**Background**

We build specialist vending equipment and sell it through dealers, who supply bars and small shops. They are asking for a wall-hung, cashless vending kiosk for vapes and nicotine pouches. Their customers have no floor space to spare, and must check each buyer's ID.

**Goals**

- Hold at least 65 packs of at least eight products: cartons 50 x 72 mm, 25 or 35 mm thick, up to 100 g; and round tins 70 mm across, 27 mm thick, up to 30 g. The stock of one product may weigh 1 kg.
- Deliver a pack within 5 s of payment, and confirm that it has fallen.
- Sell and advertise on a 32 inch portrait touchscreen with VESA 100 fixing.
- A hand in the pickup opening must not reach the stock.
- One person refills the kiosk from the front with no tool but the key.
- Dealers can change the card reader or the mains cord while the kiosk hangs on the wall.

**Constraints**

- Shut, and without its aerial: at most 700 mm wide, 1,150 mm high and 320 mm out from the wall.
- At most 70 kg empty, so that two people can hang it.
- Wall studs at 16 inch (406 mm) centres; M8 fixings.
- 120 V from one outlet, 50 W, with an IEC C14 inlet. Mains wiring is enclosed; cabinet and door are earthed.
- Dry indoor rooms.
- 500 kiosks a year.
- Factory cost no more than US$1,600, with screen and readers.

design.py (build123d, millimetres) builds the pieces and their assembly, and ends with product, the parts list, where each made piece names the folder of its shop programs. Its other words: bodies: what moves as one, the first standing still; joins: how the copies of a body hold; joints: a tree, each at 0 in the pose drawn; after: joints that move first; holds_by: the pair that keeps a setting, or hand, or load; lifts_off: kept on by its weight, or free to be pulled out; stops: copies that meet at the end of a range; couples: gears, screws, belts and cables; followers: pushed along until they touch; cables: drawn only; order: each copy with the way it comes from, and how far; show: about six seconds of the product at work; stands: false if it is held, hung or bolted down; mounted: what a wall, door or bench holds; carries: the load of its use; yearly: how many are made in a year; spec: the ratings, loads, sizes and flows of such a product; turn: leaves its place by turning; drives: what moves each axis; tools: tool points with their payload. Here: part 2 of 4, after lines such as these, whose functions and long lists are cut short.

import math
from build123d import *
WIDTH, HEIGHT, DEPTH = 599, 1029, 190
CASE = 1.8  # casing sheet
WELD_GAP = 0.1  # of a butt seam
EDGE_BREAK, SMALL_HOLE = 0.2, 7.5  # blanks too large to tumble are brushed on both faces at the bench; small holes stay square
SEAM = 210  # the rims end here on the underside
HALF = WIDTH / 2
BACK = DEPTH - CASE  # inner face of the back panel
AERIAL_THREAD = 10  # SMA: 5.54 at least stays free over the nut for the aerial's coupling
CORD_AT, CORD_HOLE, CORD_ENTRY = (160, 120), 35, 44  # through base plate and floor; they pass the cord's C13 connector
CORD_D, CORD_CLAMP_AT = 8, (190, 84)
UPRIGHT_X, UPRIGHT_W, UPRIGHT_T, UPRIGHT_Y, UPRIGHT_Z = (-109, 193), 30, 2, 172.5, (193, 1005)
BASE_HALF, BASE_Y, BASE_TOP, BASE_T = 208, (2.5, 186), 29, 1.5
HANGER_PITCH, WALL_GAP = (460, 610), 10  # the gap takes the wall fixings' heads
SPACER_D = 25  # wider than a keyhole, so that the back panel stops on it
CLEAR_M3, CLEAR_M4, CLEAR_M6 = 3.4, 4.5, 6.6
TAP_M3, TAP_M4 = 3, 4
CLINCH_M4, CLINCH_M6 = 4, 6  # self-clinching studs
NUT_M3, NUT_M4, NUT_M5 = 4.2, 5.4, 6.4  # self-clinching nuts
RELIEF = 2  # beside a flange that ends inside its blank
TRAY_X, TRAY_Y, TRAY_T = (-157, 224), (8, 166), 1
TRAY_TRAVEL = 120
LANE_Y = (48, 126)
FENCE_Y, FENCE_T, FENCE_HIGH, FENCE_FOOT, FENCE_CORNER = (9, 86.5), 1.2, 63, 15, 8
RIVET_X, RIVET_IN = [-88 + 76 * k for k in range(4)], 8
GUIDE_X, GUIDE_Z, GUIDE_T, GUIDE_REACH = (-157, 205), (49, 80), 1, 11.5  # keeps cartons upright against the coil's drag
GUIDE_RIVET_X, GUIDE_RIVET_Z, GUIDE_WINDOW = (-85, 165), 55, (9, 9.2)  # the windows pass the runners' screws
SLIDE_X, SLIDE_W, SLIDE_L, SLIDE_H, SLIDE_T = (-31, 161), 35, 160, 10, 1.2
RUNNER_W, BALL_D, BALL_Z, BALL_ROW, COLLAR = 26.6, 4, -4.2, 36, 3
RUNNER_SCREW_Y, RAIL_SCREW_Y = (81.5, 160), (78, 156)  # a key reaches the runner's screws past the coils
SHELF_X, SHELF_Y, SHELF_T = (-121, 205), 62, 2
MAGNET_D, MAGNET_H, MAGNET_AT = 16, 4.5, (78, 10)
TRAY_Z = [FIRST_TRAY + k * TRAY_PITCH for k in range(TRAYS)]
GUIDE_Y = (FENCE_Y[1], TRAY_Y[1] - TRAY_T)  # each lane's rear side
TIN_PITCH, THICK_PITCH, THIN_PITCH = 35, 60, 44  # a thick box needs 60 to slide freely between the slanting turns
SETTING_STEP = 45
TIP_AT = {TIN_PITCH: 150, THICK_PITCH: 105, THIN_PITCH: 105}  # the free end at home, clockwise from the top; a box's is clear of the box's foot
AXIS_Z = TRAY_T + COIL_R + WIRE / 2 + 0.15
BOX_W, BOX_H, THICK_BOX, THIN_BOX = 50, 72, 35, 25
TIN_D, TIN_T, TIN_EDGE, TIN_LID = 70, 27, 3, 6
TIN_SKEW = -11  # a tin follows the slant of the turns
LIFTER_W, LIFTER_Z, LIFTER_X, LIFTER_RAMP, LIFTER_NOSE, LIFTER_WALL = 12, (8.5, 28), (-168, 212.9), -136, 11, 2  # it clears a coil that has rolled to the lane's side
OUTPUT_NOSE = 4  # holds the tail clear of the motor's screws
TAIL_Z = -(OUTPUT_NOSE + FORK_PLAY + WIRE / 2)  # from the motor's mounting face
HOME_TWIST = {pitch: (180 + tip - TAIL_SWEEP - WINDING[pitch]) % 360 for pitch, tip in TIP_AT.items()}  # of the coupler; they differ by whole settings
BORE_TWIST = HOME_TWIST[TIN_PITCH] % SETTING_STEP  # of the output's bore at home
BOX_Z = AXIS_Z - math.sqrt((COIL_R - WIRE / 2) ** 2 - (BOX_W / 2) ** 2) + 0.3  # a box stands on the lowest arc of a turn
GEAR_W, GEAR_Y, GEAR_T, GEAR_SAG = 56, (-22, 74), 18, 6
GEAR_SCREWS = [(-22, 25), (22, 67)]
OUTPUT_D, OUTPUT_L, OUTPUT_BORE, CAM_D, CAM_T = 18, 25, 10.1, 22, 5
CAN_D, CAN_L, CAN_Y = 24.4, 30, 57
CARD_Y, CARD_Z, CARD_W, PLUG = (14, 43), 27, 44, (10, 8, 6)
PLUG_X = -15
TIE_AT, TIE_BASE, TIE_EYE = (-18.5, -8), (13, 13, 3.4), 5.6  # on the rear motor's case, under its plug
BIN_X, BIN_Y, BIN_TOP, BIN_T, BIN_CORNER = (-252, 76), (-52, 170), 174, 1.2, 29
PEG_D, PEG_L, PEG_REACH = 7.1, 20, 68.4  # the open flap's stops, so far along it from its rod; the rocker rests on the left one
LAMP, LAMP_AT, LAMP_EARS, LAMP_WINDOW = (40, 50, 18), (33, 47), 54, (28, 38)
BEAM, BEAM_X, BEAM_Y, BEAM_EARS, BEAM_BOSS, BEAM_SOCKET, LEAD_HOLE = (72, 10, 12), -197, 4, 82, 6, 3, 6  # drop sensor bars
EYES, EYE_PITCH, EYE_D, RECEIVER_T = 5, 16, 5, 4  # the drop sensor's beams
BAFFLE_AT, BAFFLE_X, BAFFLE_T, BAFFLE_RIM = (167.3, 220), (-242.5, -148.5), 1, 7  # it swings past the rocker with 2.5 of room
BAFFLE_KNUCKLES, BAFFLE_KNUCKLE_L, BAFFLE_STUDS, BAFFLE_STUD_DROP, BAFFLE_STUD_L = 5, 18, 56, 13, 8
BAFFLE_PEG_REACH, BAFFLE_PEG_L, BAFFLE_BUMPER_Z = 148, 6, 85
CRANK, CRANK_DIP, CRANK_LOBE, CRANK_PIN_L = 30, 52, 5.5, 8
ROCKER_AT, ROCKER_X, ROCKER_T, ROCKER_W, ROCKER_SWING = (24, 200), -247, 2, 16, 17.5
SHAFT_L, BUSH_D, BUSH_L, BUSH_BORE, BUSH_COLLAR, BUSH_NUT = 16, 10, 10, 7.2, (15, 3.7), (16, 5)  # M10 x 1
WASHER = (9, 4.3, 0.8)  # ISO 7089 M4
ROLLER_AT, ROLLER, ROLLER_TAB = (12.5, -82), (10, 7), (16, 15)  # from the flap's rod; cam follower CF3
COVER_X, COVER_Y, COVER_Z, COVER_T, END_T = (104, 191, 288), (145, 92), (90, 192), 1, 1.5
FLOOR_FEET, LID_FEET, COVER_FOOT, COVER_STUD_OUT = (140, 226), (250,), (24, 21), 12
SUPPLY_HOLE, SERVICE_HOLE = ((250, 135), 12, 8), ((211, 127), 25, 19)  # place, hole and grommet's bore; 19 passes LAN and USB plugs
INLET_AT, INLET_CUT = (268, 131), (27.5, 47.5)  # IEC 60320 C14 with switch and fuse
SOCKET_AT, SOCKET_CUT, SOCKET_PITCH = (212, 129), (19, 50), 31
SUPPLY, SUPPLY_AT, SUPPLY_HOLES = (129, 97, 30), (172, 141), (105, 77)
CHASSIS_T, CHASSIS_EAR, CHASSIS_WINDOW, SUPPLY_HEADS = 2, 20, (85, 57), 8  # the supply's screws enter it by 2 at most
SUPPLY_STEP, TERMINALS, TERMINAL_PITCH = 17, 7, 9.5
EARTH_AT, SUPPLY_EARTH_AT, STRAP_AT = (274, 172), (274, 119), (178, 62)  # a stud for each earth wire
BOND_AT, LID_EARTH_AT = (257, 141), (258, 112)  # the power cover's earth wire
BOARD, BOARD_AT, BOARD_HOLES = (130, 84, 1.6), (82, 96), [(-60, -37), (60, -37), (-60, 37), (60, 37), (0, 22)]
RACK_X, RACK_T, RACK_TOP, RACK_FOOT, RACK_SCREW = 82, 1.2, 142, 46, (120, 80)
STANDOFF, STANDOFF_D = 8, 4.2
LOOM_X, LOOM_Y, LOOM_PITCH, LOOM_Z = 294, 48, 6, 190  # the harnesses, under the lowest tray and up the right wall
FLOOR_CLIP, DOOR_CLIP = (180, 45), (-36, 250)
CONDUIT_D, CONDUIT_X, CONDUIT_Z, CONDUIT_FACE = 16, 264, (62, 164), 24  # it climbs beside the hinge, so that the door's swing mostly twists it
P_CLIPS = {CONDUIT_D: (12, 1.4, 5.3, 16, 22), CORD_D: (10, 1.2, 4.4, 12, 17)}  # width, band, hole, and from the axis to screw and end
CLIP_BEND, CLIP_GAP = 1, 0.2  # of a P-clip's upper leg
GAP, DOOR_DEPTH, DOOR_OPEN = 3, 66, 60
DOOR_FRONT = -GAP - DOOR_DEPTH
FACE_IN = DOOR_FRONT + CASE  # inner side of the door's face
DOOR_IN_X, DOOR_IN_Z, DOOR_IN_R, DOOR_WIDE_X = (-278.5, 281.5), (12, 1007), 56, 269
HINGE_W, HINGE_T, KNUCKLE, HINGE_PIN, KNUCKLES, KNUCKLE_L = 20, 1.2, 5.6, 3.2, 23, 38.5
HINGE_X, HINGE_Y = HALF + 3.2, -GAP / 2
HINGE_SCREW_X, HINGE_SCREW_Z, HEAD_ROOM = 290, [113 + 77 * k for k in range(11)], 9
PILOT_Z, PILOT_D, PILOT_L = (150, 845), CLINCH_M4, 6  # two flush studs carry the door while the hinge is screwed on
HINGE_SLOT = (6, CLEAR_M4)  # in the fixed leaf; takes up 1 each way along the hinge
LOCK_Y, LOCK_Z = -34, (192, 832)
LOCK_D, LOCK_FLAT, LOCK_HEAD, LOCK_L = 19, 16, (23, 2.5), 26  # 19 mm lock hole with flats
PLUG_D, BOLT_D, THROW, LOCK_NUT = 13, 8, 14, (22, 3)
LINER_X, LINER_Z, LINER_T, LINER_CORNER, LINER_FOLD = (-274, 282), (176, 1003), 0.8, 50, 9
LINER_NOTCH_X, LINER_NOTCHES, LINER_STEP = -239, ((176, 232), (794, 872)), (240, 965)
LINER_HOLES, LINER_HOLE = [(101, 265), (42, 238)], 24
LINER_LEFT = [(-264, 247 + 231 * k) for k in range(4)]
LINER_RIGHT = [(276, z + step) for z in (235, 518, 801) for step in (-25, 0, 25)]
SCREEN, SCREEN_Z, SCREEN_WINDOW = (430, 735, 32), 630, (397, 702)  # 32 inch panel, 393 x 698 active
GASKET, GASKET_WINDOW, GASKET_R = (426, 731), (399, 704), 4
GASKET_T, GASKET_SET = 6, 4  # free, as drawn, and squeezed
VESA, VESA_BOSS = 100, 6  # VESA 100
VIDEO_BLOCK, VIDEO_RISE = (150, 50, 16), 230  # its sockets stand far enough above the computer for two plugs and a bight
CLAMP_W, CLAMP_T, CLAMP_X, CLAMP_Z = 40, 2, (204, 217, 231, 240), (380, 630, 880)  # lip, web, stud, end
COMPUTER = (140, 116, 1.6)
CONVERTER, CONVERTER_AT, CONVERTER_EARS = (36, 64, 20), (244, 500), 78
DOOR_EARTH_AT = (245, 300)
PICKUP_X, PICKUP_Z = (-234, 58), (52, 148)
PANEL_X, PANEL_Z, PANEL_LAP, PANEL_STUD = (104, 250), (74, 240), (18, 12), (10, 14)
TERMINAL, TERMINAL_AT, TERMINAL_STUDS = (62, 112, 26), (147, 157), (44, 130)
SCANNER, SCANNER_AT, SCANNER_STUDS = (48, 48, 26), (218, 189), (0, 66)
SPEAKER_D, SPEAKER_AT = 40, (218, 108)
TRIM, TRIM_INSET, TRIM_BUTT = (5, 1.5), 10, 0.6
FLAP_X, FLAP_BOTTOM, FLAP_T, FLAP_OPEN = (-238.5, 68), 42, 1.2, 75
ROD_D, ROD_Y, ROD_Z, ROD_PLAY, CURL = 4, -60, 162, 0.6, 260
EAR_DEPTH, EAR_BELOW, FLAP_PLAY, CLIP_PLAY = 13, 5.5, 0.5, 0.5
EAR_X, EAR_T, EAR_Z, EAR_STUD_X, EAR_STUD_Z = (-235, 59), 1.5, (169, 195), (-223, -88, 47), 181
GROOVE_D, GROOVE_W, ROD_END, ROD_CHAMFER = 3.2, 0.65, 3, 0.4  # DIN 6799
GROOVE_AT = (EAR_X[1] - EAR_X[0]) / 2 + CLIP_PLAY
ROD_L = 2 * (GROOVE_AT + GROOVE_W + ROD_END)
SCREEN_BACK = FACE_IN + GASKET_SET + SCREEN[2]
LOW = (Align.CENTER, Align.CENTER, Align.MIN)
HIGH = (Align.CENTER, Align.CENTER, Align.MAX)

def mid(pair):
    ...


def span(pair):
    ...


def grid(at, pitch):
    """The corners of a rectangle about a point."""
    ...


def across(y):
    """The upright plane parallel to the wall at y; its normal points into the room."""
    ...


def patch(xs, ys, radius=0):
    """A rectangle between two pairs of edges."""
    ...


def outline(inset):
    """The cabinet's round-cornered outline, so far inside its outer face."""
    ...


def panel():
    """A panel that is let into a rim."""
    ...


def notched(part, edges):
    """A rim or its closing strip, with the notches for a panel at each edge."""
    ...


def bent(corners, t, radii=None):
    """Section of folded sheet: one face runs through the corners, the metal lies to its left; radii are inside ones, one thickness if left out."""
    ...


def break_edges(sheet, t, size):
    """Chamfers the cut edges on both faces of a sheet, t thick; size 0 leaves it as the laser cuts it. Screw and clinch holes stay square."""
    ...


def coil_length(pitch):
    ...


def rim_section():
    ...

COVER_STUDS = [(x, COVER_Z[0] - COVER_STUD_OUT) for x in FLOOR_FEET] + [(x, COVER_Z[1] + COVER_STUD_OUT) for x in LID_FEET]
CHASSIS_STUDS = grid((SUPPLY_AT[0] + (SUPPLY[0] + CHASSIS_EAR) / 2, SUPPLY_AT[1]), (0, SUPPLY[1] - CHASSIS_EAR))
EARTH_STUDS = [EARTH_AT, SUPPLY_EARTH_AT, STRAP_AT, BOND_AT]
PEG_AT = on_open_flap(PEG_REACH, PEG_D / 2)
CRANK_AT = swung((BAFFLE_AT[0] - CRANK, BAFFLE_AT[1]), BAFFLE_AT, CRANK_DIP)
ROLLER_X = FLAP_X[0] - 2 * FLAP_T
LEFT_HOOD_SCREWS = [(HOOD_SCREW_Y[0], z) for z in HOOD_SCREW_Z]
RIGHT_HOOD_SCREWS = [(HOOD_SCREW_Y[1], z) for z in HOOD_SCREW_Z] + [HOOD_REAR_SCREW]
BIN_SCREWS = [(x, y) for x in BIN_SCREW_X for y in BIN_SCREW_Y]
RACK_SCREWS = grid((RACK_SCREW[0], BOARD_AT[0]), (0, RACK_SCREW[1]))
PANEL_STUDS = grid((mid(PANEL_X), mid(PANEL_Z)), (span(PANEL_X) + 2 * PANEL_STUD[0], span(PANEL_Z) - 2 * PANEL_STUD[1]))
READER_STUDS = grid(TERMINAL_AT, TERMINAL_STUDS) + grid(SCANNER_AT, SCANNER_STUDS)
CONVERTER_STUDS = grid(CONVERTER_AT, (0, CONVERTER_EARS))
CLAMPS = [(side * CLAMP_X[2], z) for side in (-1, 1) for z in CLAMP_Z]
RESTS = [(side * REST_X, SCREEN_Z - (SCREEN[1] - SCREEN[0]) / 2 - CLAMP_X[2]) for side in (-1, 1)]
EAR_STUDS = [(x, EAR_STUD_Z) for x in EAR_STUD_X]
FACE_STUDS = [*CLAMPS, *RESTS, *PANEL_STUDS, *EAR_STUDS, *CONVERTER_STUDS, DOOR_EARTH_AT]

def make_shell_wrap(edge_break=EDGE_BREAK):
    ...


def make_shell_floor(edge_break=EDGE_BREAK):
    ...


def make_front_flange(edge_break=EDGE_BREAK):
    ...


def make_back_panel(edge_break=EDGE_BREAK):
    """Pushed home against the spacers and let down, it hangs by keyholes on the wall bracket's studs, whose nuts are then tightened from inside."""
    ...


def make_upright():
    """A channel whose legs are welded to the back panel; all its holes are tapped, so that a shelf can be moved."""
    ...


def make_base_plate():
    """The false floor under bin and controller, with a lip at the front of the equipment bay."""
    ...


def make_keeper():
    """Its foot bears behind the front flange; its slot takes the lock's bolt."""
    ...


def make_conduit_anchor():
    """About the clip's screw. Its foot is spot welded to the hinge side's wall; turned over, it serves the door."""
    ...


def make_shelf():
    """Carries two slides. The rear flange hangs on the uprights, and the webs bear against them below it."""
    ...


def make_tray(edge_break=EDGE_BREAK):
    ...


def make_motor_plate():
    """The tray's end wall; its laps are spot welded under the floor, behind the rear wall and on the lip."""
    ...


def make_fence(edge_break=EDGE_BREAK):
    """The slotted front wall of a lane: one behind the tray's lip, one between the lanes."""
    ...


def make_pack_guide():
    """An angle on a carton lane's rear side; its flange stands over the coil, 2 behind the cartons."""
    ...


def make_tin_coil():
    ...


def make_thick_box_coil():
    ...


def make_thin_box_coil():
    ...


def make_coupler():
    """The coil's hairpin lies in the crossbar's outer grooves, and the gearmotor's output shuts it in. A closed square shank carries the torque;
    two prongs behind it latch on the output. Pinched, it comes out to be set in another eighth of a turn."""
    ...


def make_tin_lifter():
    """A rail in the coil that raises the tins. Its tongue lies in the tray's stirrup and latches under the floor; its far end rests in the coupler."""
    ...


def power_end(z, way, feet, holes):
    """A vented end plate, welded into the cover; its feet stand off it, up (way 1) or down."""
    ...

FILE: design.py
def make_power_cover_floor():
    return power_end(COVER_Z[0], -1, FLOOR_FEET, [SUPPLY_HOLE[:2], SERVICE_HOLE[:2]])


def make_power_cover_lid():
    return power_end(COVER_Z[1], 1, LID_FEET, [(LID_EARTH_AT, CLINCH_M4)])


def make_supply_plate():
    """The supply is screwed to it on the bench; two nuts on its ears then hold both, from the front."""
    ears = [(x - SUPPLY_AT[0], z - SUPPLY_AT[1]) for x, z in CHASSIS_STUDS]
    with BuildPart() as plate:
        with BuildSketch():
            Rectangle(*SUPPLY[:2])
            RectangleRounded(*CHASSIS_WINDOW, 5, mode=Mode.SUBTRACT)
            with Locations(*ears):
                Rectangle(CHASSIS_EAR, CHASSIS_EAR)
                Circle(CLEAR_M4 / 2, mode=Mode.SUBTRACT)
            with GridLocations(*SUPPLY_HOLES, 2, 2):
                Circle(CLEAR_M3 / 2, mode=Mode.SUBTRACT)
        extrude(amount=CHASSIS_T)
        chamfer(plate.edges().filter_by(Axis.Z).group_by(Axis.X)[-1], 2)
    return plate.part


def make_board_bracket():
    with BuildPart() as rack:
        with BuildSketch(across(BOARD_AT[0])):
            add(bent([(RACK_X, RACK_TOP), (RACK_X, BASE_TOP), (RACK_X + RACK_FOOT, BASE_TOP)], RACK_T))
        extrude(amount=BOARD[0] / 2 + 1, both=True)
        with BuildSketch(Plane.YZ.offset(RACK_X)):
            with Locations(BOARD_AT):
                with Locations(*BOARD_HOLES):
                    Circle(STANDOFF_D / 2)
        extrude(amount=RACK_T, mode=Mode.SUBTRACT)
        with Locations(*[(x, y, BASE_TOP + RACK_T) for x, y in RACK_SCREWS]):
            Hole(CLEAR_M3 / 2, RACK_T)
    return rack.part


def make_controller_board():
    with BuildPart() as board:
        with BuildSketch():
            Rectangle(*BOARD[:2])
            with Locations(*BOARD_HOLES):
                Circle(1.6, mode=Mode.SUBTRACT)
        extrude(amount=BOARD[2])
    return board.part


# Door


def make_door_rim(edge_break=EDGE_BREAK):
    with BuildPart() as rim:
        with BuildSketch(across(-GAP)):
            add(rim_section())
        extrude(amount=DOOR_DEPTH)
        break_edges(rim, CASE, edge_break)
        for z in LOCK_Z:
            with BuildSketch(Plane.YZ.offset(-HALF)):
                with Locations((LOCK_Y, z)):
                    Circle(LOCK_D / 2 + 0.1)
                    Rectangle(LOCK_FLAT + 0.2, 2 * LOCK_D, mode=Mode.INTERSECT)
            extrude(amount=CASE, mode=Mode.SUBTRACT)
    return notched(rim.part, (DOOR_FRONT, -GAP))


def make_door_sill(edge_break=EDGE_BREAK):
    with BuildPart() as sill:
        with BuildSketch():
            add(patch((WELD_GAP - SEAM, SEAM - WELD_GAP), (DOOR_FRONT, -GAP)))
        extrude(amount=CASE)
        break_edges(sill, CASE, edge_break)
    return notched(sill.part, (DOOR_FRONT, -GAP))


def make_door_face(edge_break=EDGE_BREAK):
    with BuildPart() as face:
        with BuildSketch(across(FACE_IN)):
            add(panel())
            with Locations((0, SCREEN_Z)):
                RectangleRounded(*SCREEN_WINDOW, 3, mode=Mode.SUBTRACT)
            add(patch(PICKUP_X, PICKUP_Z, 14), mode=Mode.SUBTRACT)
            add(patch(PANEL_X, PANEL_Z, 8), mode=Mode.SUBTRACT)
            with Locations(*FACE_STUDS):
                Circle(CLINCH_M4 / 2, mode=Mode.SUBTRACT)
        extrude(amount=CASE)
        break_edges(face, CASE, edge_break)
    return face.part


def make_door_flange(edge_break=EDGE_BREAK):
    """Carries the hinge, and on tabs and a wider right side the inner cover."""
    with BuildPart() as flange:
        with BuildSketch(across(-GAP)):
            add(panel())
            add(patch(DOOR_IN_X, DOOR_IN_Z, DOOR_IN_R), mode=Mode.SUBTRACT)
            add(patch((DOOR_WIDE_X, HINGE_SCREW_X), (LINER_Z[0], LINER_STEP[1]), 4))
            with Locations(*[(x - 8, z) for x, z in LINER_LEFT]):
                RectangleRounded(30, 16, 4)
            with Locations(*LINER_LEFT, *LINER_RIGHT):
                Circle(NUT_M3 / 2, mode=Mode.SUBTRACT)
            with Locations(*[(HINGE_SCREW_X, z) for z in (*HINGE_SCREW_Z, *PILOT_Z)]):
                Circle(HEAD_ROOM / 2, mode=Mode.SUBTRACT)
        extrude(amount=CASE)
        break_edges(flange, CASE, edge_break)
    return flange.part


def make_inner_cover(edge_break=EDGE_BREAK):
    """Hides the screen's back and the wiring; top and bottom edge are folded into the door."""
    t, face = LINER_T, -GAP + LINER_T
    flat = (LINER_Z[0] + 2 * t + 1, LINER_Z[1] - 2 * t - 1)
    with BuildPart() as cover:
        with BuildSketch(across(face)) as shape:
            add(patch(LINER_X, flat))
            fillet(shape.vertices().group_by(Axis.Y)[-1].sort_by(Axis.X)[0], LINER_CORNER)
            for notch in LINER_NOTCHES:
                add(patch((LINER_X[0], LINER_NOTCH_X), notch), mode=Mode.SUBTRACT)
            add(patch((LINER_STEP[0], LINER_X[1]), (LINER_STEP[1], LINER_Z[1])), mode=Mode.SUBTRACT)
            with Locations(*LINER_HOLES):
                Circle(LINER_HOLE / 2, mode=Mode.SUBTRACT)
            with Locations(*LINER_LEFT, *LINER_RIGHT):
                Circle(CLEAR_M3 / 2, mode=Mode.SUBTRACT)
        extrude(amount=t)
        with BuildSketch(Plane.YZ.offset(LINER_X[0] + LINER_CORNER + RELIEF)):
            add(bent([(face, flat[1]), (face, LINER_Z[1]), (face - LINER_FOLD, LINER_Z[1])], t))
            add(bent([(face - LINER_FOLD, LINER_Z[0]), (face, LINER_Z[0]), (face, flat[0])], t))
        extrude(amount=LINER_STEP[0] - LINER_X[0] - LINER_CORNER - 2 * RELIEF)
        break_edges(cover, t, edge_break)
    return cover.part


def make_screen_gasket():
    with BuildPart() as gasket:
        with BuildSketch():
            RectangleRounded(*GASKET, GASKET_R)
            RectangleRounded(*GASKET_WINDOW, GASKET_R, mode=Mode.SUBTRACT)
        extrude(amount=GASKET_T)
    return gasket.part


def make_screen_clamp():
    """About its stud: the foot is drawn down on the door's face, the lip presses the screen into its gasket."""
    lip, web, stud, end = CLAMP_X
    high = SCREEN_BACK - FACE_IN
    with BuildPart() as clamp:
        with BuildSketch(Plane.XZ):
            add(bent([(lip - stud, high), (web - stud, high), (web - stud, 0), (end - stud, 0)], CLAMP_T))
        extrude(amount=CLAMP_W / 2, both=True)
        fillet(clamp.edges().filter_by(Axis.Z).group_by(Axis.X)[-1], 4)
        Hole(CLEAR_M4 / 2, CLAMP_T)
    return clamp.part


def make_front_panel():
    """The changeable panel for card terminal, ID scanner and speaker."""
    with BuildPart() as plate:
        with BuildSketch(across(FACE_IN + CASE)):
            with Locations((mid(PANEL_X), mid(PANEL_Z))):
                RectangleRounded(span(PANEL_X) + 2 * PANEL_LAP[0], span(PANEL_Z) + 2 * PANEL_LAP[1], 10)
            with Locations(*PANEL_STUDS):
                Circle(CLEAR_M4 / 2, mode=Mode.SUBTRACT)
            with Locations(*READER_STUDS):
                Circle(CLINCH_M4 / 2, mode=Mode.SUBTRACT)
            for size, at in ((TERMINAL, TERMINAL_AT), (SCANNER, SCANNER_AT)):
                with Locations(at):
                    RectangleRounded(size[0] + 0.6, size[1] + 0.6, 5, mode=Mode.SUBTRACT)
            with Locations(SPEAKER_AT):
                Circle(1.5, mode=Mode.SUBTRACT)
                for ring in (1, 2):
                    with PolarLocations(6.5 * ring, 6 * ring):
                        Circle(1.5, mode=Mode.SUBTRACT)
        extrude(amount=CASE)
    return plate.part


def make_trim_line():
    """Brushed strip, bent on edge to the door's outline; its ends butt at the bottom."""
    with BuildPart() as trim:
        with BuildSketch(across(DOOR_FRONT)):
            add(outline(TRIM_INSET - TRIM[0] / 2))
            add(outline(TRIM_INSET + TRIM[0] / 2), mode=Mode.SUBTRACT)
            with Locations((0, TRIM_INSET)):
                Rectangle(TRIM_BUTT, 2 * TRIM[0], mode=Mode.SUBTRACT)
        extrude(amount=TRIM[1])
    return trim.part


def make_pickup_flap():
    """About its rod. It hangs behind the curl, so that its weight swings it shut; the bead below rests on the door's face and spares the hand. A tab carries the baffle's roller."""
    t, inner = FLAP_T, (ROD_D + ROD_PLAY) / 2
    bead, shoulder = (ROD_Y + inner + t - FACE_IN) / 2, -9
    centre = (inner + t - bead, FLAP_BOTTOM - ROD_Z + bead)
    curl_x = (EAR_X[0] + EAR_T + FLAP_PLAY, EAR_X[1] - EAR_T - FLAP_PLAY)
    with BuildPart() as flap:
        for xs, at, radius, turn in ((FLAP_X, centre, bead, -CURL), (curl_x, (0, 0), inner + t, CURL)):
            with BuildSketch(Plane.YZ.offset(xs[0])):
                with BuildLine():
                    outside, inside = CenterArc(at, radius, 0, turn), CenterArc(at, radius - t, 0, turn)
                    Line(outside @ 1, inside @ 1)
                    Polyline(inside @ 0, (inner, shoulder), (inner + t, shoulder), outside @ 0)
                make_face()
            extrude(amount=span(xs), dir=(1, 0, 0))
        with BuildSketch(Plane.XY.offset(ROLLER_AT[1])):
            add(bent([(ROLLER_X, inner + t + ROLLER_TAB[1]), (ROLLER_X, inner), (FLAP_X[0] + t, inner)], t))
        extrude(amount=ROLLER_TAB[0] / 2, both=True)
        fillet(flap.edges().filter_by(Axis.X).group_by(Axis.Y)[-1], 4)
        with BuildSketch(Plane.YZ.offset(ROLLER_X)):
            with Locations(ROLLER_AT):
                Circle(NUT_M3 / 2)
        extrude(amount=t, mode=Mode.SUBTRACT)
    return flap.part


def make_flap_bracket():
    """Its two ears carry the rod."""
    t, edge, root = EAR_T, FACE_IN + EAR_DEPTH, FACE_IN + 2 * EAR_T + 0.3
    with BuildPart() as bracket:
        with BuildSketch(Plane.XY.offset(EAR_Z[0])):
            add(bent([(EAR_X[0], edge), (EAR_X[0], FACE_IN), (EAR_X[1], FACE_IN), (EAR_X[1], edge)], t))
        extrude(amount=span(EAR_Z))
        for x in (EAR_X[0], EAR_X[1] - t):
            with BuildSketch(Plane.YZ.offset(x)) as ear:
                add(patch((root, edge), (ROD_Z - EAR_BELOW, EAR_Z[0])))
                fillet(ear.vertices().group_by(Axis.Y)[0], 3)
                with Locations((ROD_Y, ROD_Z)):
                    Circle((ROD_D + ROD_PLAY) / 2, mode=Mode.SUBTRACT)
            extrude(amount=t)
        with BuildSketch(across(FACE_IN)):
            with Locations(*EAR_STUDS):
                Circle(CLEAR_M4 / 2)
        extrude(amount=-t, mode=Mode.SUBTRACT)
    return bracket.part


def make_flap_rod():
    with BuildPart() as rod:
        Cylinder(ROD_D / 2, ROD_L)
        chamfer(rod.edges().filter_by(GeomType.CIRCLE), ROD_CHAMFER)
        for side in (-1, 1):
            with BuildSketch(Plane.XY.offset(side * GROOVE_AT)):
                Circle(ROD_D)
                Circle(GROOVE_D / 2, mode=Mode.SUBTRACT)
            extrude(amount=side * GROOVE_W, mode=Mode.SUBTRACT)
    return rod.part


# Bought units


def make_gearmotor_case():
    """Flat case of four spur stages, with six screw recesses; it mounts on z = 0."""
    half, (low, top) = GEAR_W / 2, GEAR_Y
    with BuildPart() as case:
        with BuildSketch() as shape:
            with BuildLine():
                Polyline((half, low), (half, top), (-half, top), (-half, low))
                SagittaArc((-half, low), (half, low), -GEAR_SAG)
            make_face()
            fillet(shape.vertices(), 5)
        extrude(amount=GEAR_T)
        with Locations(*[(side * abs(GEAR_SCREWS[0][0]), y, GEAR_T) for side in (-1, 1) for y in (low + 5, GEAR_SCREWS[0][1], GEAR_SCREWS[1][1])]):
            Hole(2.8, 3)
        with Locations(*[(side * 8, mid(CARD_Y), GEAR_T) for side in (-1, 1)]):
            Cylinder(2.5, CARD_Z - GEAR_T, align=LOW)  # posts of the board
        with Locations((0, CAM_D / 2 + 0.3, GEAR_T)):
            Box(20, 9, CARD_Z - GEAR_T, align=(Align.CENTER, Align.MIN, Align.MIN))  # home switch
        Hole(OUTPUT_D / 2 + 0.05)
        with Locations(*GEAR_SCREWS):
            Cylinder(TAP_M3 / 2, 9, align=LOW, mode=Mode.SUBTRACT)
    return case.part


def make_gearmotor_can():
    with BuildPart() as can:
        with Locations((0, CAN_Y, GEAR_T)):
            Cylinder(CAN_D / 2, CAN_L, align=LOW)
        fillet(can.edges().group_by(Axis.Z)[-1], 1)
        with Locations((0, CAN_Y, GEAR_T + CAN_L)):
            Cylinder(3.2, 2.5, align=LOW)
            with GridLocations(18, 0, 2, 1):
                Box(0.5, 2, 3, align=LOW)
    return can.part


def make_gearmotor_board():
    """With the keyed three-pin plug, which opens downward."""
    with BuildPart() as card:
        with BuildSketch(Plane.XY.offset(CARD_Z)):
            add(patch((-CARD_W / 2, CARD_W / 2), CARD_Y, 2))
        extrude(amount=1.6)
        with Locations((PLUG_X, CARD_Y[0] + PLUG[1] / 2, CARD_Z + 1.6)):
            Box(*PLUG, align=LOW)
        with Locations((8, mid(CARD_Y), CARD_Z + 1.6)):
            Box(6, 12, 3, align=LOW)
    return card.part


def make_gearmotor_output():
    """Hollow, with an eight-point bore and the home cam; it stands at home."""
    with BuildPart() as output:
        with Locations((0, 0, -OUTPUT_NOSE)):
            Cylinder(OUTPUT_D / 2, OUTPUT_L + OUTPUT_NOSE, align=LOW)
        with BuildSketch(Plane.XY.offset(OUTPUT_L)):
            Circle(CAM_D / 2)
            with Locations((0, CAM_D / 2)):
                Rectangle(CAM_D, CAM_D - OUTPUT_D - 1, mode=Mode.SUBTRACT)
        extrude(amount=-CAM_T)
        with BuildSketch():
            for turn in (0, SETTING_STEP):
                Rectangle(OUTPUT_BORE, OUTPUT_BORE, rotation=BORE_TWIST + turn)
        extrude(amount=OUTPUT_L, both=True, mode=Mode.SUBTRACT)
    return output.part


def slide_rail(corners, web, inward, screws, lug_y, lug_z, play):
    """A rolled channel with two ball tracks, tapped collars and a stop lug."""
    front = TRAY_Y[0]
    with BuildPart() as rail:
        with BuildSketch(across(front + SLIDE_L)):
            add(bent(corners, SLIDE_T, [0.5, 0.5]))
        extrude(amount=SLIDE_L)
        with BuildSketch(across(front + SLIDE_L)):
            with Locations(*[(side * (SLIDE_W + RUNNER_W - 2 * SLIDE_T) / 4, BALL_Z) for side in (-1, 1)]):
                Circle(BALL_D / 2 + play)
        extrude(amount=SLIDE_L, mode=Mode.SUBTRACT)
        with BuildSketch(Plane.XY.offset(web)):
            with Locations(*[(0, y) for y in screws]):
                Circle(3)
        extrude(amount=inward * COLLAR)
        with BuildSketch(Plane.XY.offset(web)):
            add(patch((4, 7.5), lug_y))
        extrude(amount=lug_z - web)
        with Locations(*[(0, y, 0) for y in screws]):
            Hole(TAP_M4 / 2, SLIDE_H)
    return rail.part


def make_slide_rail():
    half, stop = SLIDE_W / 2, TRAY_Y[0] + SLIDE_L - 2 - TRAY_TRAVEL
    corners = [(-half, -1.6), (-half, -SLIDE_H), (half, -SLIDE_H), (half, -1.6)]
    with BuildPart() as rail:
        add(slide_rail(corners, -SLIDE_H, 1, RAIL_SCREW_Y, (stop - 2, stop), -4, 0))
        with BuildSketch(across(TRAY_Y[0] + 2 + BALL_ROW)):  # the rows of balls
            with Locations(*[(side * (SLIDE_W + RUNNER_W - 2 * SLIDE_T) / 4, BALL_Z) for side in (-1, 1)]):
                Circle(BALL_D / 2)
        extrude(amount=BALL_ROW)
    return rail.part


def make_slide_runner():
    half, end = RUNNER_W / 2, TRAY_Y[0] + SLIDE_L
    return slide_rail([(half, -6.8), (half, 0), (-half, 0), (-half, -6.8)], 0, -1, RUNNER_SCREW_Y, (end - 2, end), -6, 0.05)


def make_cup_magnet():
    with BuildPart() as magnet:
        Cylinder(MAGNET_D / 2, MAGNET_H, align=LOW)
        with Locations((0, 0, MAGNET_H)):
            CounterSinkHole(CLEAR_M3 / 2, 3.66, counter_sink_angle=90)
    return magnet.part


def hinge_leaf(side, knuckles, knuckle_l):
    """One leaf of a swaged piano hinge, shut, about its pin: side 1 is the fixed one."""
    length = knuckles * knuckle_l
    with BuildPart() as leaf:
        with BuildSketch():
            add(patch((-HINGE_W, 0), (side * GAP / 2, side * (GAP / 2 - HINGE_T))))
            Circle(KNUCKLE / 2)
        extrude(amount=length / 2, both=True)
        with Locations(*[(0, 0, (k + 0.5) * knuckle_l - length / 2) for k in range(side > 0, knuckles, 2)]):
            Box(KNUCKLE + 0.6, KNUCKLE + 0.6, knuckle_l + 0.2, mode=Mode.SUBTRACT)
        Cylinder(HINGE_PIN / 2 + 0.03 * (side < 0), length, mode=Mode.ADD if side > 0 else Mode.SUBTRACT)
    return leaf.part


def on_leaf(*heights):
    return [(HINGE_SCREW_X - HINGE_X, z - HEIGHT / 2) for z in heights]


def make_hinge_fixed_leaf():
    """It hangs on the upper pilot by its one round hole; the lower pilot and the screws stand in upright slots."""
    lower, upper = PILOT_Z
    with BuildPart() as leaf:
        add(hinge_leaf(1, KNUCKLES, KNUCKLE_L))
        with BuildSketch(Plane.XZ):
            with Locations(*on_leaf(upper)):
                Circle(CLEAR_M4 / 2)
            with Locations(*on_leaf(lower, *HINGE_SCREW_Z)):
                SlotOverall(*HINGE_SLOT, rotation=90)
        extrude(amount=GAP, both=True, mode=Mode.SUBTRACT)
    return leaf.part


def make_hinge_moving_leaf():
    with BuildPart() as leaf:
        add(hinge_leaf(-1, KNUCKLES, KNUCKLE_L))
        with BuildSketch(Plane.XZ):
            with Locations(*on_leaf(*PILOT_Z, *HINGE_SCREW_Z)):
                Circle(HEAD_ROOM / 2)
        extrude(amount=GAP, both=True, mode=Mode.SUBTRACT)
    return leaf.part


def make_baffle_fixed_leaf():
    with BuildPart() as leaf:
        add(hinge_leaf(1, BAFFLE_KNUCKLES, BAFFLE_KNUCKLE_L))
        with BuildSketch(across(GAP / 2)):
            with Locations(*grid((-BAFFLE_STUD_DROP, 0), (0, BAFFLE_STUDS))):
                Circle(TAP_M4 / 2)
        extrude(amount=-BAFFLE_STUD_L)
    return leaf.part


def make_baffle_moving_leaf():
    return hinge_leaf(-1, BAFFLE_KNUCKLES, BAFFLE_KNUCKLE_L)


def make_flap_roller():
    """Stud cam follower; its shoulder bears on z = 0."""
    with BuildPart() as roller:
        Cylinder(TAP_M3 / 2, 9, align=HIGH)
        Cylinder(3.4, ROLLER[1] + 1, align=LOW)
        with Locations((0, 0, 0.5)):
            Cylinder(ROLLER[0] / 2, ROLLER[1], align=LOW)
        with BuildSketch(Plane.XY.offset(ROLLER[1] + 1)):
            RegularPolygon(1, 6, major_radius=False)
        extrude(amount=-2, mode=Mode.SUBTRACT)
    return roller.part


def make_lock_barrel():
    with BuildPart() as barrel:
        Cylinder(LOCK_D / 2, LOCK_L, align=HIGH)
        Box(LOCK_FLAT, LOCK_D, 2 * LOCK_L, mode=Mode.INTERSECT)
        Cylinder(LOCK_HEAD[0] / 2, LOCK_HEAD[1], align=LOW)
        chamfer(barrel.edges().group_by(Axis.Z)[-1], 1)
        with Locations((0, 0, LOCK_HEAD[1])):
            CounterBoreHole(BOLT_D / 2 + 0.05, PLUG_D / 2 + 0.05, LOCK_L - 4)
    return barrel.part


def make_lock_plunger():
    """Pushed in, its bolt stands in the keeper; a quarter turn of the key lets it spring out."""
    with BuildPart() as plunger:
        with Locations((0, 0, LOCK_HEAD[1])):
            Cylinder(BOLT_D / 2, LOCK_HEAD[1] + LOCK_L + THROW, align=HIGH)
            chamfer(plunger.edges().group_by(Axis.Z)[0], 1)
            Cylinder(PLUG_D / 2, LOCK_L - 4, align=HIGH)
            Box(2.3, 7.8, 16, align=HIGH, mode=Mode.SUBTRACT)  # keyway
    return plunger.part


def make_lock_nut():
    with BuildPart() as nut:
        with BuildSketch():
            RegularPolygon(LOCK_NUT[0] / 2, 6, major_radius=False, rotation=30)
            Circle(LOCK_D / 2, mode=Mode.SUBTRACT)
        extrude(amount=-LOCK_NUT[1])
    return nut.part

def make_touchscreen():
    """Open-frame monitor, glass on z = 0, with VESA 100 bosses and a socket block behind."""
    with BuildPart() as screen:
        with BuildSketch():
            RectangleRounded(*SCREEN[:2], 4)
        extrude(amount=SCREEN[2])
        with Locations((0, 0, SCREEN[2])):
            with GridLocations(VESA, VESA, 2, 2):
                Cylinder(5, VESA_BOSS, align=LOW)
                Cylinder(TAP_M4 / 2, 2 * VESA_BOSS, mode=Mode.SUBTRACT)
            with Locations((0, VIDEO_RISE, 0)):
                Box(*VIDEO_BLOCK, align=LOW)
    return screen.part


def make_computer():
    with BuildPart() as computer:
        with BuildSketch():
            RectangleRounded(*COMPUTER[:2], 4)
            with GridLocations(VESA, VESA, 2, 2):
                Circle(CLEAR_M4 / 2, mode=Mode.SUBTRACT)
        extrude(amount=COMPUTER[2])
        with Locations((0, 0, COMPUTER[2])):
            Box(40, 40, 3, align=LOW)
            with GridLocations(5, 0, 8, 1):
                Box(1.5, 40, 11, align=LOW)  # heat sink
            with Locations((COMPUTER[0] / 2 - 8, 0)):
                with GridLocations(0, 20, 1, 4):
                    Box(16, 15, 12, align=LOW)  # power, serial, LAN, aerial
            with Locations((0, COMPUTER[1] / 2 - 7), (0, 7 - COMPUTER[1] / 2)):
                with GridLocations(24, 0, 3, 1):
                    Box(15, 14, 8, align=LOW)  # video, USB, speaker
    return computer.part


def reader(size, studs, window):
    """A unit whose nose stands through the front panel, and whose flange lies behind it on z = 0."""
    nose = CASE + 3
    with BuildPart() as unit:
        with BuildSketch(Plane.XY.offset(-nose)):
            RectangleRounded(*size[:2], 5)
        extrude(amount=size[2])
        with BuildSketch():
            RectangleRounded(size[0], studs[1] + 14, 3)
            with Locations(*grid((0, 0), studs)):
                Circle(CLEAR_M4 / 2, mode=Mode.SUBTRACT)
        extrude(amount=2)
        with BuildSketch(Plane.XY.offset(-nose)):
            for xs, ys in window:
                add(patch(xs, ys, 0.8))
        extrude(amount=1, mode=Mode.SUBTRACT)
    return unit.part


def make_card_terminal():
    return reader(TERMINAL, TERMINAL_STUDS, [((-24, 24), (-48, 20)), ((-28, 28), (40, 43))])  # display, card slot


def make_id_scanner():
    return reader(SCANNER, SCANNER_STUDS, [((-18, 18), (-18, 18))])


def make_speaker():
    with BuildPart() as speaker:
        Cylinder(SPEAKER_D / 2, 2.5, align=LOW)
        Cylinder(SPEAKER_D / 4, 5.5, align=LOW)
        Cone(SPEAKER_D / 2 - 3, 6, 2, align=LOW, mode=Mode.SUBTRACT)
    return speaker.part


def eared(size, ears, hole, thick=2):
    """A small case on z = 0 with a fixing ear at each end of y."""
    with BuildPart() as case:
        Box(*size, align=LOW)
        fillet(case.edges().filter_by(Axis.Z), 1.5)
        with BuildSketch():
            SlotCenterToCenter(ears, min(size[0], 12), rotation=90)
            with GridLocations(0, ears, 1, 2):
                Circle(hole / 2, mode=Mode.SUBTRACT)
        extrude(amount=thick)
    return case.part


def make_converter():
    return eared(CONVERTER, CONVERTER_EARS, CLEAR_M4)


def make_bin_lamp():
    return eared((LAMP[1], LAMP[0], LAMP[2]), LAMP_EARS, CLEAR_M3)


def sensor_bar(bar, socket_z):
    with BuildPart() as sensor:
        add(bar)
        with Locations((0, 0, socket_z)):
            Cylinder(LEAD_HOLE / 2 - 0.5, BEAM_SOCKET, align=LOW)
    return sensor.part


def make_beam_sender():
    """Its socket stands through the hood."""
    return sensor_bar(eared((BEAM[1], BEAM[0], BEAM[2]), BEAM_EARS, TAP_M3, BEAM_BOSS), -BEAM_SOCKET)


def make_beam_receiver():
    """It lies behind the bin's back, and looks through it."""
    return sensor_bar(eared((BEAM[2], BEAM[0], RECEIVER_T), BEAM_EARS, CLEAR_M3), RECEIVER_T)


def terminal_y(k):
    """L, N, earth, two minus and two plus, across the supply."""
    return -SUPPLY[1] / 2 + 3 + (k + 0.5) * TERMINAL_PITCH


def make_power_supply():
    length, width, high = SUPPLY
    block = length / 2 - SUPPLY_STEP / 2 - 1
    with BuildPart() as supply:
        with Locations((-SUPPLY_STEP / 2, 0, 0)):
            Box(length - SUPPLY_STEP, width, high, align=LOW)
        Box(length, width, 4, align=LOW)
        with Locations((block, terminal_y(TERMINALS // 2), 0)):
            Box(SUPPLY_STEP - 2, TERMINALS * TERMINAL_PITCH, high - 13, align=LOW)
            with GridLocations(0, TERMINAL_PITCH, 1, TERMINALS + 1):
                Box(SUPPLY_STEP - 2, 1.5, high - 5, align=LOW)
            with GridLocations(0, TERMINAL_PITCH, 1, TERMINALS):
                Cylinder(3.3, high - 10.5, align=LOW)
            with Locations((0, 0, high - 5)):
                Box(SUPPLY_STEP - 2, TERMINALS * TERMINAL_PITCH + 1.5, 1, align=LOW)  # clip-on terminal cover
        with Locations((-SUPPLY_STEP / 2, 0, high)):
            with GridLocations(8, 0, 12, 1):
                Box(3, width - 20, 2, mode=Mode.SUBTRACT)
        with GridLocations(*SUPPLY_HOLES, 2, 2):
            Cylinder(TAP_M3 / 2, 3, align=LOW, mode=Mode.SUBTRACT)
    return supply.part


def snap_in(cut, flange, behind):
    """A panel unit with its flange on z = 0 and a barb on each long side."""
    with BuildPart() as unit:
        with BuildSketch():
            RectangleRounded(cut[0] + 3.5, cut[1] + 4, 2)
        extrude(amount=flange)
        with BuildSketch():
            RectangleRounded(cut[0] - 0.4, cut[1] - 0.4, 2.3)
        extrude(amount=-behind)
        with BuildSketch(Plane.XZ):
            Polygon((cut[0] / 2 - 0.5, -COVER_T - 0.1), (cut[0] / 2 + 0.6, -COVER_T - 0.1), (cut[0] / 2 - 0.5, -COVER_T - 7), align=None)
            mirror(about=Plane.YZ)
        extrude(amount=4, both=True)
    return unit.part


def make_mains_inlet():
    """C14 inlet below, fuse drawer in the middle, rocker above."""
    with BuildPart() as inlet:
        add(snap_in(INLET_CUT, 3, 24))
        with BuildSketch(Plane.XY.offset(3)):
            with Locations((0, -13.5)):
                Polygon((-12.3, -8.3), (12.3, -8.3), (12.3, 3.3), (7.3, 8.3), (-7.3, 8.3), (-12.3, 3.3), align=None)
        extrude(amount=-16.5, mode=Mode.SUBTRACT)
        with Locations((-7, -15.5, -14), (7, -15.5, -14), (0, -11.5, -14)):
            Box(2, 4, 15.5, align=LOW)
        with Locations((0, -11.5, -24), (-4, 14, -24), (4, 14, -24)):
            Box(0.8, 4.8, 8, align=HIGH)  # tabs: earth, switched live and neutral
        with BuildSketch(Plane.XY.offset(3)):
            Rectangle(24, 8)
            Rectangle(23, 7, mode=Mode.SUBTRACT)
        extrude(amount=-1.5, mode=Mode.SUBTRACT)
        with BuildSketch(Plane.XZ.offset(-14)):
            Polygon((-8.8, 3), (8.8, 3), (8.8, 6.5), (0, 4), (-8.8, 3.6), align=None)
        extrude(amount=6.3, both=True)
    return inlet.part


def make_service_socket():
    with BuildPart() as socket:
        add(snap_in(SOCKET_CUT, 1.5, 22))
        with Locations((0, 0, 1.5)):
            with GridLocations(0, SOCKET_PITCH, 1, 2):
                Box(13, 13, 15, align=HIGH, mode=Mode.SUBTRACT)
    return socket.part


def make_aerial_socket():
    with BuildPart() as socket:
        with Locations((0, 0, -CASE)):
            Cylinder(3.175, AERIAL_THREAD, align=LOW)  # SMA, 1/4-36
            Cylinder(4.5, 2, align=HIGH)
            Cylinder(2.2, 10, align=HIGH)
    return socket.part


def make_aerial_nut():
    with BuildPart() as nut:
        with BuildSketch():
            RegularPolygon(4, 6, major_radius=False)
            Circle(3.175, mode=Mode.SUBTRACT)
        extrude(amount=2)
    return nut.part


def make_port_plug():
    with BuildPart() as plug:
        with BuildSketch(Plane.XZ):
            Polygon((0, 1.5), (5, 1.3), (5.5, 0), (3.95, 0), (3.95, -CASE), (4.3, -CASE - 0.5), (3.4, -8), (2.9, -8), (2.9, 0), (0, 0), align=None)
        revolve(axis=Axis.Z)
    return plug.part


def make_cord_grommet():
    """A slit snap bushing, which goes over the cord once its connector is through; its head lies on the base plate."""
    seat = CORD_HOLE / 2 - 0.05
    with BuildPart() as bushing:
        with BuildSketch(Plane.XZ):
            Polygon(
                (seat - 3, -BASE_T - 1.4), (seat + 1.5, -BASE_T - 1.4), (seat + 1.5, -BASE_T), (seat, -BASE_T), (seat, 0.1), (seat + 0.5, 0.5), (seat - 0.5, 8),
                (seat - 1.3, 8), (seat - 1.1, -BASE_T), (seat - 3, -BASE_T), align=None,
            )
        revolve(axis=Axis.Z, revolution_arc=356)
    return bushing.part


def grommet(hole, bore):
    with BuildPart() as ring:
        with Locations((0, 0, 1), (0, 0, -END_T - 1)):
            Cylinder(hole / 2 + 2, 2)
        fillet(ring.edges().filter_by(GeomType.CIRCLE), 0.6)
        Cylinder(hole / 2, END_T, align=HIGH)
        Hole(bore / 2)
    return ring.part


def make_cable_grommet():
    return grommet(*SUPPLY_HOLE[1:])


def make_service_grommet():
    return grommet(*SERVICE_HOLE[1:])


def p_clip(d):
    """A band round the cable, which runs along y; both legs lie shut on z = 0, toward +x."""
    wide, t, hole, reach, end = P_CLIPS[d]
    loop, bend, upper = (d + t) / 2, CLIP_BEND + t / 2, 1.5 * t + CLIP_GAP
    fall = math.degrees(math.asin((loop + t / 2 - upper - bend) / (loop + bend)))
    root = (loop + bend) * math.cos(math.radians(fall))
    with BuildPart() as clip:
        with BuildLine(Plane.XZ) as path:
            Line((end, t / 2), (0, t / 2))
            CenterArc((0, loop + t / 2), loop, -90, -270 - fall)
            CenterArc((root, upper + bend), bend, 180 - fall, 90 + fall)
            Line((root, upper), (end, upper))
        with BuildSketch(Plane((end, 0, t / 2), x_dir=(0, 1, 0), z_dir=(-1, 0, 0))):
            Rectangle(wide, t)
        sweep(path=path.line)
        with Locations((reach, 0)):
            Cylinder(hole / 2, 10, mode=Mode.SUBTRACT)
        fillet(clip.edges().filter_by(Axis.Z).group_by(Axis.X)[-1], 0.4 * wide)
    return clip.part


def make_conduit_clip():
    return p_clip(CONDUIT_D)


def make_cord_clamp():
    return p_clip(CORD_D)


def make_cable_clip():
    """Self-adhesive flat clip for six cables side by side."""
    with BuildPart() as clip:
        Box(44, 14, 7.5, align=LOW)
        with Locations((0, 0, 1)):
            Box(38, 14, 5.3, align=LOW, mode=Mode.SUBTRACT)
    return clip.part


def make_harness_tie():
    """A self-adhesive mount, with its tie drawn round the harness."""
    with BuildPart() as tie:
        Box(*TIE_BASE, align=LOW)
        chamfer(tie.edges().group_by(Axis.Z)[-1], 2)
        with BuildSketch(Plane.XZ):
            with Locations((0, TIE_EYE)):
                Circle(3.1)
                Circle(2.05, mode=Mode.SUBTRACT)
        extrude(amount=1.25, both=True)
    return tie.part


def make_ring_terminal():
    with BuildPart() as terminal:
        with BuildSketch():
            Circle(4)
            add(patch((0, 8), (-1.4, 1.4)))
            Circle(2.15, mode=Mode.SUBTRACT)
        extrude(amount=0.75)
        with BuildSketch(Plane.YZ.offset(7)):
            with Locations((0, 2.15)):
                Circle(2.15)
        extrude(amount=10)
    return terminal.part


def make_tin():
    with BuildPart() as tin:
        Cylinder(TIN_D / 2, TIN_T)
        fillet(tin.edges().filter_by(GeomType.CIRCLE), TIN_EDGE)
        with BuildSketch(Plane.XZ):  # the lid's seam
            with Locations((TIN_D / 2, TIN_LID - TIN_T / 2)):
                Rectangle(1, 0.6)
        revolve(axis=Axis.Z, mode=Mode.SUBTRACT)
    return tin.part


def carton(thick):
    with BuildPart() as box:
        Box(thick, BOX_W, BOX_H, align=LOW)
    return box.part


def make_thick_box():
    return carton(THICK_BOX)


def make_thin_box():
    return carton(THIN_BOX)


# Fasteners


def screw(d, length, head_d, head_h, key):
    """A screw with a domed head, which bears on z = 0."""
    with BuildPart() as part:
        with BuildSketch(Plane.XZ):
            with BuildLine():
                Polyline((0.2 * head_d, head_h), (0, head_h), (0, -length), (0.38 * d, -length), (d / 2, 0.12 * d - length), (d / 2, 0), (head_d / 2, 0), (head_d / 2, 0.15 * head_h))
                RadiusArc((head_d / 2, 0.15 * head_h), (0.2 * head_d, head_h), -0.55 * head_d)
            make_face()
        revolve(axis=Axis.Z)
        with BuildSketch(Plane.XY.offset(head_h)):
            RegularPolygon(key / 2, 6, major_radius=False)
        extrude(amount=-0.6 * head_h, mode=Mode.SUBTRACT)
    return part.part


def make_screw_m3x4():
    return screw(3, 4, 5.7, 1.65, 2)


def make_screw_m3x5():
    return screw(3, 5, 5.7, 1.65, 2)


def make_screw_m3x6():
    return screw(3, 6, 5.7, 1.65, 2)


def make_screw_m3x8():
    return screw(3, 8, 5.7, 1.65, 2)


def make_screw_m4x5():
    return screw(4, 5, 7.6, 2.2, 2.5)


def make_screw_m4x6():
    return screw(4, 6, 7.6, 2.2, 2.5)


def make_screw_m4x8():
    return screw(4, 8, 7.6, 2.2, 2.5)


def make_screw_m5x8():
    return screw(5, 8, 9.5, 2.75, 3)


def make_magnet_screw():
    with BuildPart() as part:
        Cylinder(1.5, 8, align=HIGH)
        Cone(1.5, 3.36, 1.86, align=HIGH)
        with BuildSketch():
            RegularPolygon(1, 6, major_radius=False)
        extrude(amount=-1.1, mode=Mode.SUBTRACT)
    return part.part


def blind_rivet(grip):
    with BuildPart() as rivet:
        with BuildSketch(Plane.XZ):
            Polygon((0, 0.4), (0, -grip - 4.4), (1.5, -grip - 4.4), (2.3, -grip - 1.2), (2.1, -grip), (1.6, -grip), (1.6, 0), (3.35, 0), (3.35, 0.45), (2.1, 1.1), (1, 1.3), (1, 0.4), align=None)
        revolve(axis=Axis.Z)
    return rivet.part


def make_fence_rivet():
    return blind_rivet(TRAY_T + FENCE_T)


def make_guide_rivet():
    return blind_rivet(GUIDE_T + FENCE_T)


def make_rear_guide_rivet():
    return blind_rivet(GUIDE_T + TRAY_T)


def flange_nut(d, flats, high, flange):
    with BuildPart() as nut:
        with BuildSketch():
            RegularPolygon(flats / 2, 6, major_radius=False)
        extrude(amount=high)
        Cylinder(flange / 2, 0.2 * d, align=LOW)
        Hole(d / 2)
    return nut.part


def make_flange_nut_m4():
    return flange_nut(4, 7, 4.6, 10)


def make_flange_nut_m6():
    return flange_nut(6, 10, 6, 14.2)


def clinch_stud(d, length):
    with BuildPart() as stud:
        Cylinder(d / 2, length, align=LOW)
        chamfer(stud.edges().group_by(Axis.Z)[-1], d / 10)
    return stud.part


def make_hanger_stud():
    return clinch_stud(CLINCH_M6, 25)


def make_panel_stud():
    return clinch_stud(CLINCH_M4, 10)


def clinch_nut(d, shank, body, high):
    with BuildPart() as nut:
        Cylinder(body / 2, high, align=LOW)
        Cylinder(shank / 2, 0.9, align=HIGH)
        Hole(d / 2)
    return nut.part


def make_clinch_nut_m3():
    return clinch_nut(3, NUT_M3, 6.3, 1.5)


def make_clinch_nut_m4():
    return clinch_nut(4, NUT_M4, 7.9, 2)


def make_clinch_nut_m5():
    return clinch_nut(5, NUT_M5, 8.7, 2)


def sleeve(outside, bore, length):
    with BuildPart() as part:
        Cylinder(outside / 2, length, align=LOW)
        Hole(bore / 2)
    return part.part


def make_wall_spacer():
    return sleeve(SPACER_D, 6.4, WALL_GAP)


def make_standoff():
    return sleeve(STANDOFF_D, TAP_M3, STANDOFF)


def make_flap_stop():
    return sleeve(PEG_D, TAP_M4, PEG_L)


def make_baffle_stop():
    return sleeve(STANDOFF_D, TAP_M3, BAFFLE_PEG_L)


def make_crank_pin():
    return sleeve(STANDOFF_D, TAP_M3, CRANK_PIN_L)


def make_rocker_shaft():
    return sleeve(PEG_D, TAP_M4, SHAFT_L)


def make_rocker_washer():
    return sleeve(*WASHER)


def make_pilot_pin():
    return clinch_stud(PILOT_D, PILOT_L)


def make_bush_nut():
    with BuildPart() as nut:
        with BuildSketch():
            RegularPolygon(BUSH_NUT[0] / 2, 6, major_radius=False)
            Circle(BUSH_D / 2, mode=Mode.SUBTRACT)
        extrude(amount=BUSH_NUT[1])
    return nut.part


def make_e_clip():
    with BuildPart() as clip:
        with BuildSketch():
            Circle(3.5)
            Circle(GROOVE_D / 2, mode=Mode.SUBTRACT)
            add(patch((0, 4), (-1.35, 1.35)), mode=Mode.SUBTRACT)
        extrude(amount=0.6)
    return clip.part


def make_door_bumper():
    with BuildPart() as bumper:
        Cone(4.2, 5, GAP, align=HIGH)
    return bumper.part


# Places

UP, DOWN, RIGHT, LEFT, IN, OUT = (0, 0, 1), (0, 0, -1), (1, 0, 0), (-1, 0, 0), (0, 1, 0), (0, -1, 0)
HOME = Location()
SWING = Location((HINGE_X, HINGE_Y, 0), (0, 0, DOOR_OPEN)) * Location((-HINGE_X, -HINGE_Y, 0))
HINGE = Location((HINGE_X, HINGE_Y, HEIGHT / 2))


def seat(at, up, x=None):
    """The place of a piece whose z points along up."""
    return Location(Plane(at, x_dir=x, z_dir=up))


def on_back(at, lift=0):
    return seat((at[0], BACK - lift, at[1]), OUT, RIGHT)


def in_door(at, lift=0, x=LEFT):
    """Behind the door's face, so far above its inner side."""
    return SWING * seat((at[0], FACE_IN + lift, at[1]), IN, x)


def lane(z, y):
    """A gearmotor's mounting face, at its output."""
    return seat((TRAY_X[1], y, z + AXIS_Z), RIGHT, IN)


def wound(z, y, pitch):
    """A lane, turned until the coil's tip rests at its place."""
    return lane(z, y) * Rot(0, 0, HOME_TWIST[pitch])


def pockets(pitch):
    """Where the packs stand: over the lowest point of each turn."""
    first = TRAY_X[1] + TAIL_Z - coil_length(pitch) + pitch * (180 + TIP_AT[pitch]) / 360
    return [first + k * pitch for k in range(PACKS[pitch])]


def boxes(tray, side):
    return [Location((x, LANE_Y[side], TRAY_Z[tray] + BOX_Z)) for x in pockets(TRAY_PITCHES[tray])]


def tins(side):
    return [Location((x, LANE_Y[side], TRAY_Z[-1] + LIFTER_Z[1] + TIN_D / 2), (0, 0, TIN_SKEW)) * Rot(0, 90, 0) for x in pockets(TIN_PITCH)]


PACKS = {THIN_PITCH: 8, THICK_PITCH: 6, TIN_PITCH: 10}
TRAY_PITCHES = [THIN_PITCH, THIN_PITCH, THICK_PITCH, THICK_PITCH, TIN_PITCH]
LEVELS = [Location((0, 0, z)) for z in TRAY_Z]
LANES = [lane(z, y) for z in TRAY_Z for y in LANE_Y]
SPINDLES = [wound(z, y, pitch) for z, pitch in zip(TRAY_Z, TRAY_PITCHES) for y in LANE_Y]
COILS = [spindle * Pos(0, 0, TAIL_Z) for spindle in SPINDLES]
SLIDES = [Location((x, 0, z)) for z in TRAY_Z for x in SLIDE_X]
RIVETS = [seat((x, y + RIVET_IN, z), DOWN) for z in TRAY_Z for y in FENCE_Y for x in RIVET_X]
GUIDES = [Location((0, y, z)) for z in TRAY_Z[:-1] for y in GUIDE_Y]
GUIDE_RIVETS = [[seat((x, y + t, z + GUIDE_RIVET_Z), IN) for z in TRAY_Z[:-1] for x in GUIDE_RIVET_X] for y, t in zip(GUIDE_Y, (FENCE_T, TRAY_T))]
MAGNETS = [seat((MAGNET_AT[0], UPRIGHT_Y - SHELF_T, z + MAGNET_AT[1]), OUT) for z in TRAY_Z]
CLIP_Z = [z - 18 for z in TRAY_Z]
CABLE_CLIPS = [seat((HALF - CASE, LOOM_Y - 2.5 * LOOM_PITCH, z), LEFT, IN) for z in CLIP_Z] + [seat((*FLOOR_CLIP, BASE_TOP), UP, IN), SWING * seat((HALF - CASE, *DOOR_CLIP), LEFT, IN)]
TIES = [place * Pos(*TIE_AT, GEAR_T) for place in LANES[1::2]]
SUPPLY_SEAT = on_back(SUPPLY_AT, CHASSIS_T)
INLET_SEAT = seat((INLET_AT[0], COVER_Y[1], INLET_AT[1]), OUT, RIGHT)
BOARD_SEAT = seat((RACK_X + STANDOFF, *BOARD_AT), RIGHT, IN)
BOARD_POSTS = [BOARD_SEAT * Pos(*at, -STANDOFF) for at in BOARD_HOLES]
INNER_SCREWS = [seat((BIN_X[0] + BIN_T, *at), RIGHT) for at in LEFT_HOOD_SCREWS]
OUTER_SCREWS = [seat((BIN_X[1] + BIN_T, *at), RIGHT) for at in RIGHT_HOOD_SCREWS]
BAFFLE_HINGE = seat((mid(BAFFLE_X), *BAFFLE_AT), LEFT, UP)
ROCKER = seat((ROCKER_X, *ROCKER_AT), RIGHT, IN) * Rot(0, 0, -ROCKER_SWING)
ROCKER_SHAFT = seat((ROCKER_X + ROCKER_T, *ROCKER_AT), LEFT)
ROCKER_BUSH = seat((BIN_X[0] + BIN_T, *ROCKER_AT), LEFT)
CRANK_PIN = seat((BAFFLE_X[0] + BAFFLE_T, *CRANK_AT), LEFT)
FLAP = SWING * Location((0, ROD_Y, ROD_Z))
ROLLER_SEAT = FLAP * seat((ROLLER_X, *ROLLER_AT), LEFT)
ANCHOR_X = CONDUIT_X - P_CLIPS[CONDUIT_D][3]
ANCHORS = [Location((ANCHOR_X, CONDUIT_FACE, CONDUIT_Z[0])), SWING * Location((ANCHOR_X, -GAP - CONDUIT_FACE, CONDUIT_Z[1]), (180, 0, 0))]
CONDUIT_CLIPS = [place * seat((0, 0, 0), OUT, LEFT) for place in ANCHORS]
CORD_CLAMP = Location((*CORD_CLAMP_AT, BASE_TOP))
PEGS = [seat((x, *PEG_AT), way) for x, way in zip(BIN_X, (RIGHT, LEFT))]
EAR, RING = 2, 0.75  # thickness of the fixing ears of bought units, and of a ring terminal
LID_EARTH = seat((*LID_EARTH_AT, COVER_Z[1] - END_T), DOWN, IN)
EARTH_RINGS = [on_back(EARTH_AT) * Rot(0, 0, -90), on_back(SUPPLY_EARTH_AT) * Rot(0, 0, 180), on_back(STRAP_AT), on_back(BOND_AT) * Rot(0, 0, 90), LID_EARTH, in_door(DOOR_EARTH_AT, 0, DOWN)]
COMPUTER_SEAT = in_door((0, SCREEN_Z), SCREEN_BACK + VESA_BOSS - FACE_IN, RIGHT)
CLAMP_SEATS = [in_door((x, z), 0, RIGHT if x > 0 else LEFT) for x, z in CLAMPS] + [in_door(at, 0, DOWN) for at in RESTS]
LOCKS = [SWING * seat((-HALF, LOCK_Y, z), LEFT, IN) for z in LOCK_Z]
ROD = SWING * seat((mid(EAR_X), ROD_Y, ROD_Z), RIGHT, OUT)
BACK_NUTS = [on_back(at, grip) for studs, grip in ((COVER_STUDS, END_T), (CHASSIS_STUDS, CHASSIS_T), (EARTH_STUDS, RING)) for at in studs]
DOOR_NUTS = [
    *[in_door(at, grip) for studs, grip in ((CLAMPS + RESTS, CLAMP_T), (PANEL_STUDS, CASE), (EAR_STUDS, EAR_T), (CONVERTER_STUDS, EAR), ([DOOR_EARTH_AT], RING)) for at in studs],
    *[in_door(at, CASE + EAR) for at in READER_STUDS],
]

if __name__ == "__main__":
    upright, keeper, shelf, tray, motor_plate, fence = make_upright(), make_keeper(), make_shelf(), make_tray(), make_motor_plate(), make_fence()
    thin_coil, thick_coil, tin_coil, coupler, lifter = make_thin_box_coil(), make_thick_box_coil(), make_tin_coil(), make_coupler(), make_tin_lifter()
    gear_case, can, card, output = make_gearmotor_case(), make_gearmotor_can(), make_gearmotor_board(), make_gearmotor_output()
    rail, runner, magnet, clamp = make_slide_rail(), make_slide_runner(), make_cup_magnet(), make_screen_clamp()
    barrel, plunger, lock_nut = make_lock_barrel(), make_lock_plunger(), make_lock_nut()
    thin_box, thick_box, tin = make_thin_box(), make_thick_box(), make_tin()
    m3x4, m3x5, m3x6, m3x8 = make_screw_m3x4(), make_screw_m3x5(), make_screw_m3x6(), make_screw_m3x8()
    m4x5, m4x6, m4x8, m5x8 = make_screw_m4x5(), make_screw_m4x6(), make_screw_m4x8(), make_screw_m5x8()
    clinch_m3, clinch_m4, clinch_m5, flap_stop = make_clinch_nut_m3(), make_clinch_nut_m4(), make_clinch_nut_m5(), make_flap_stop()
    sunk_screw, rivet, stud, nut = make_magnet_screw(), make_fence_rivet(), make_panel_stud(), make_flange_nut_m4()
    hanger, spacer, hanger_nut, standoff, e_clip = make_hanger_stud(), make_wall_spacer(), make_flange_nut_m6(), make_standoff(), make_e_clip()
    bumper, ring, cable_clip, tie, pilot = make_door_bumper(), make_ring_terminal(), make_cable_clip(), make_harness_tie(), make_pilot_pin()
    guide, guide_rivet, rear_rivet, anchor, conduit_clip = make_pack_guide(), make_guide_rivet(), make_rear_guide_rivet(), make_conduit_anchor(), make_conduit_clip()

    assembly = Compound(children=[
        HOME * make_shell_wrap(),  # Shell wrap-1
        HOME * make_shell_floor(),  # Shell floor-1
        HOME * make_front_flange(),  # Front flange-1
        HOME * make_back_panel(),  # Back panel-1
        HOME * make_base_plate(),  # Base plate-1
        *[seat((x, y, BASE_TOP - BASE_T), DOWN) * clinch_m3 for x, y in BIN_SCREWS + RACK_SCREWS],  # Base nut
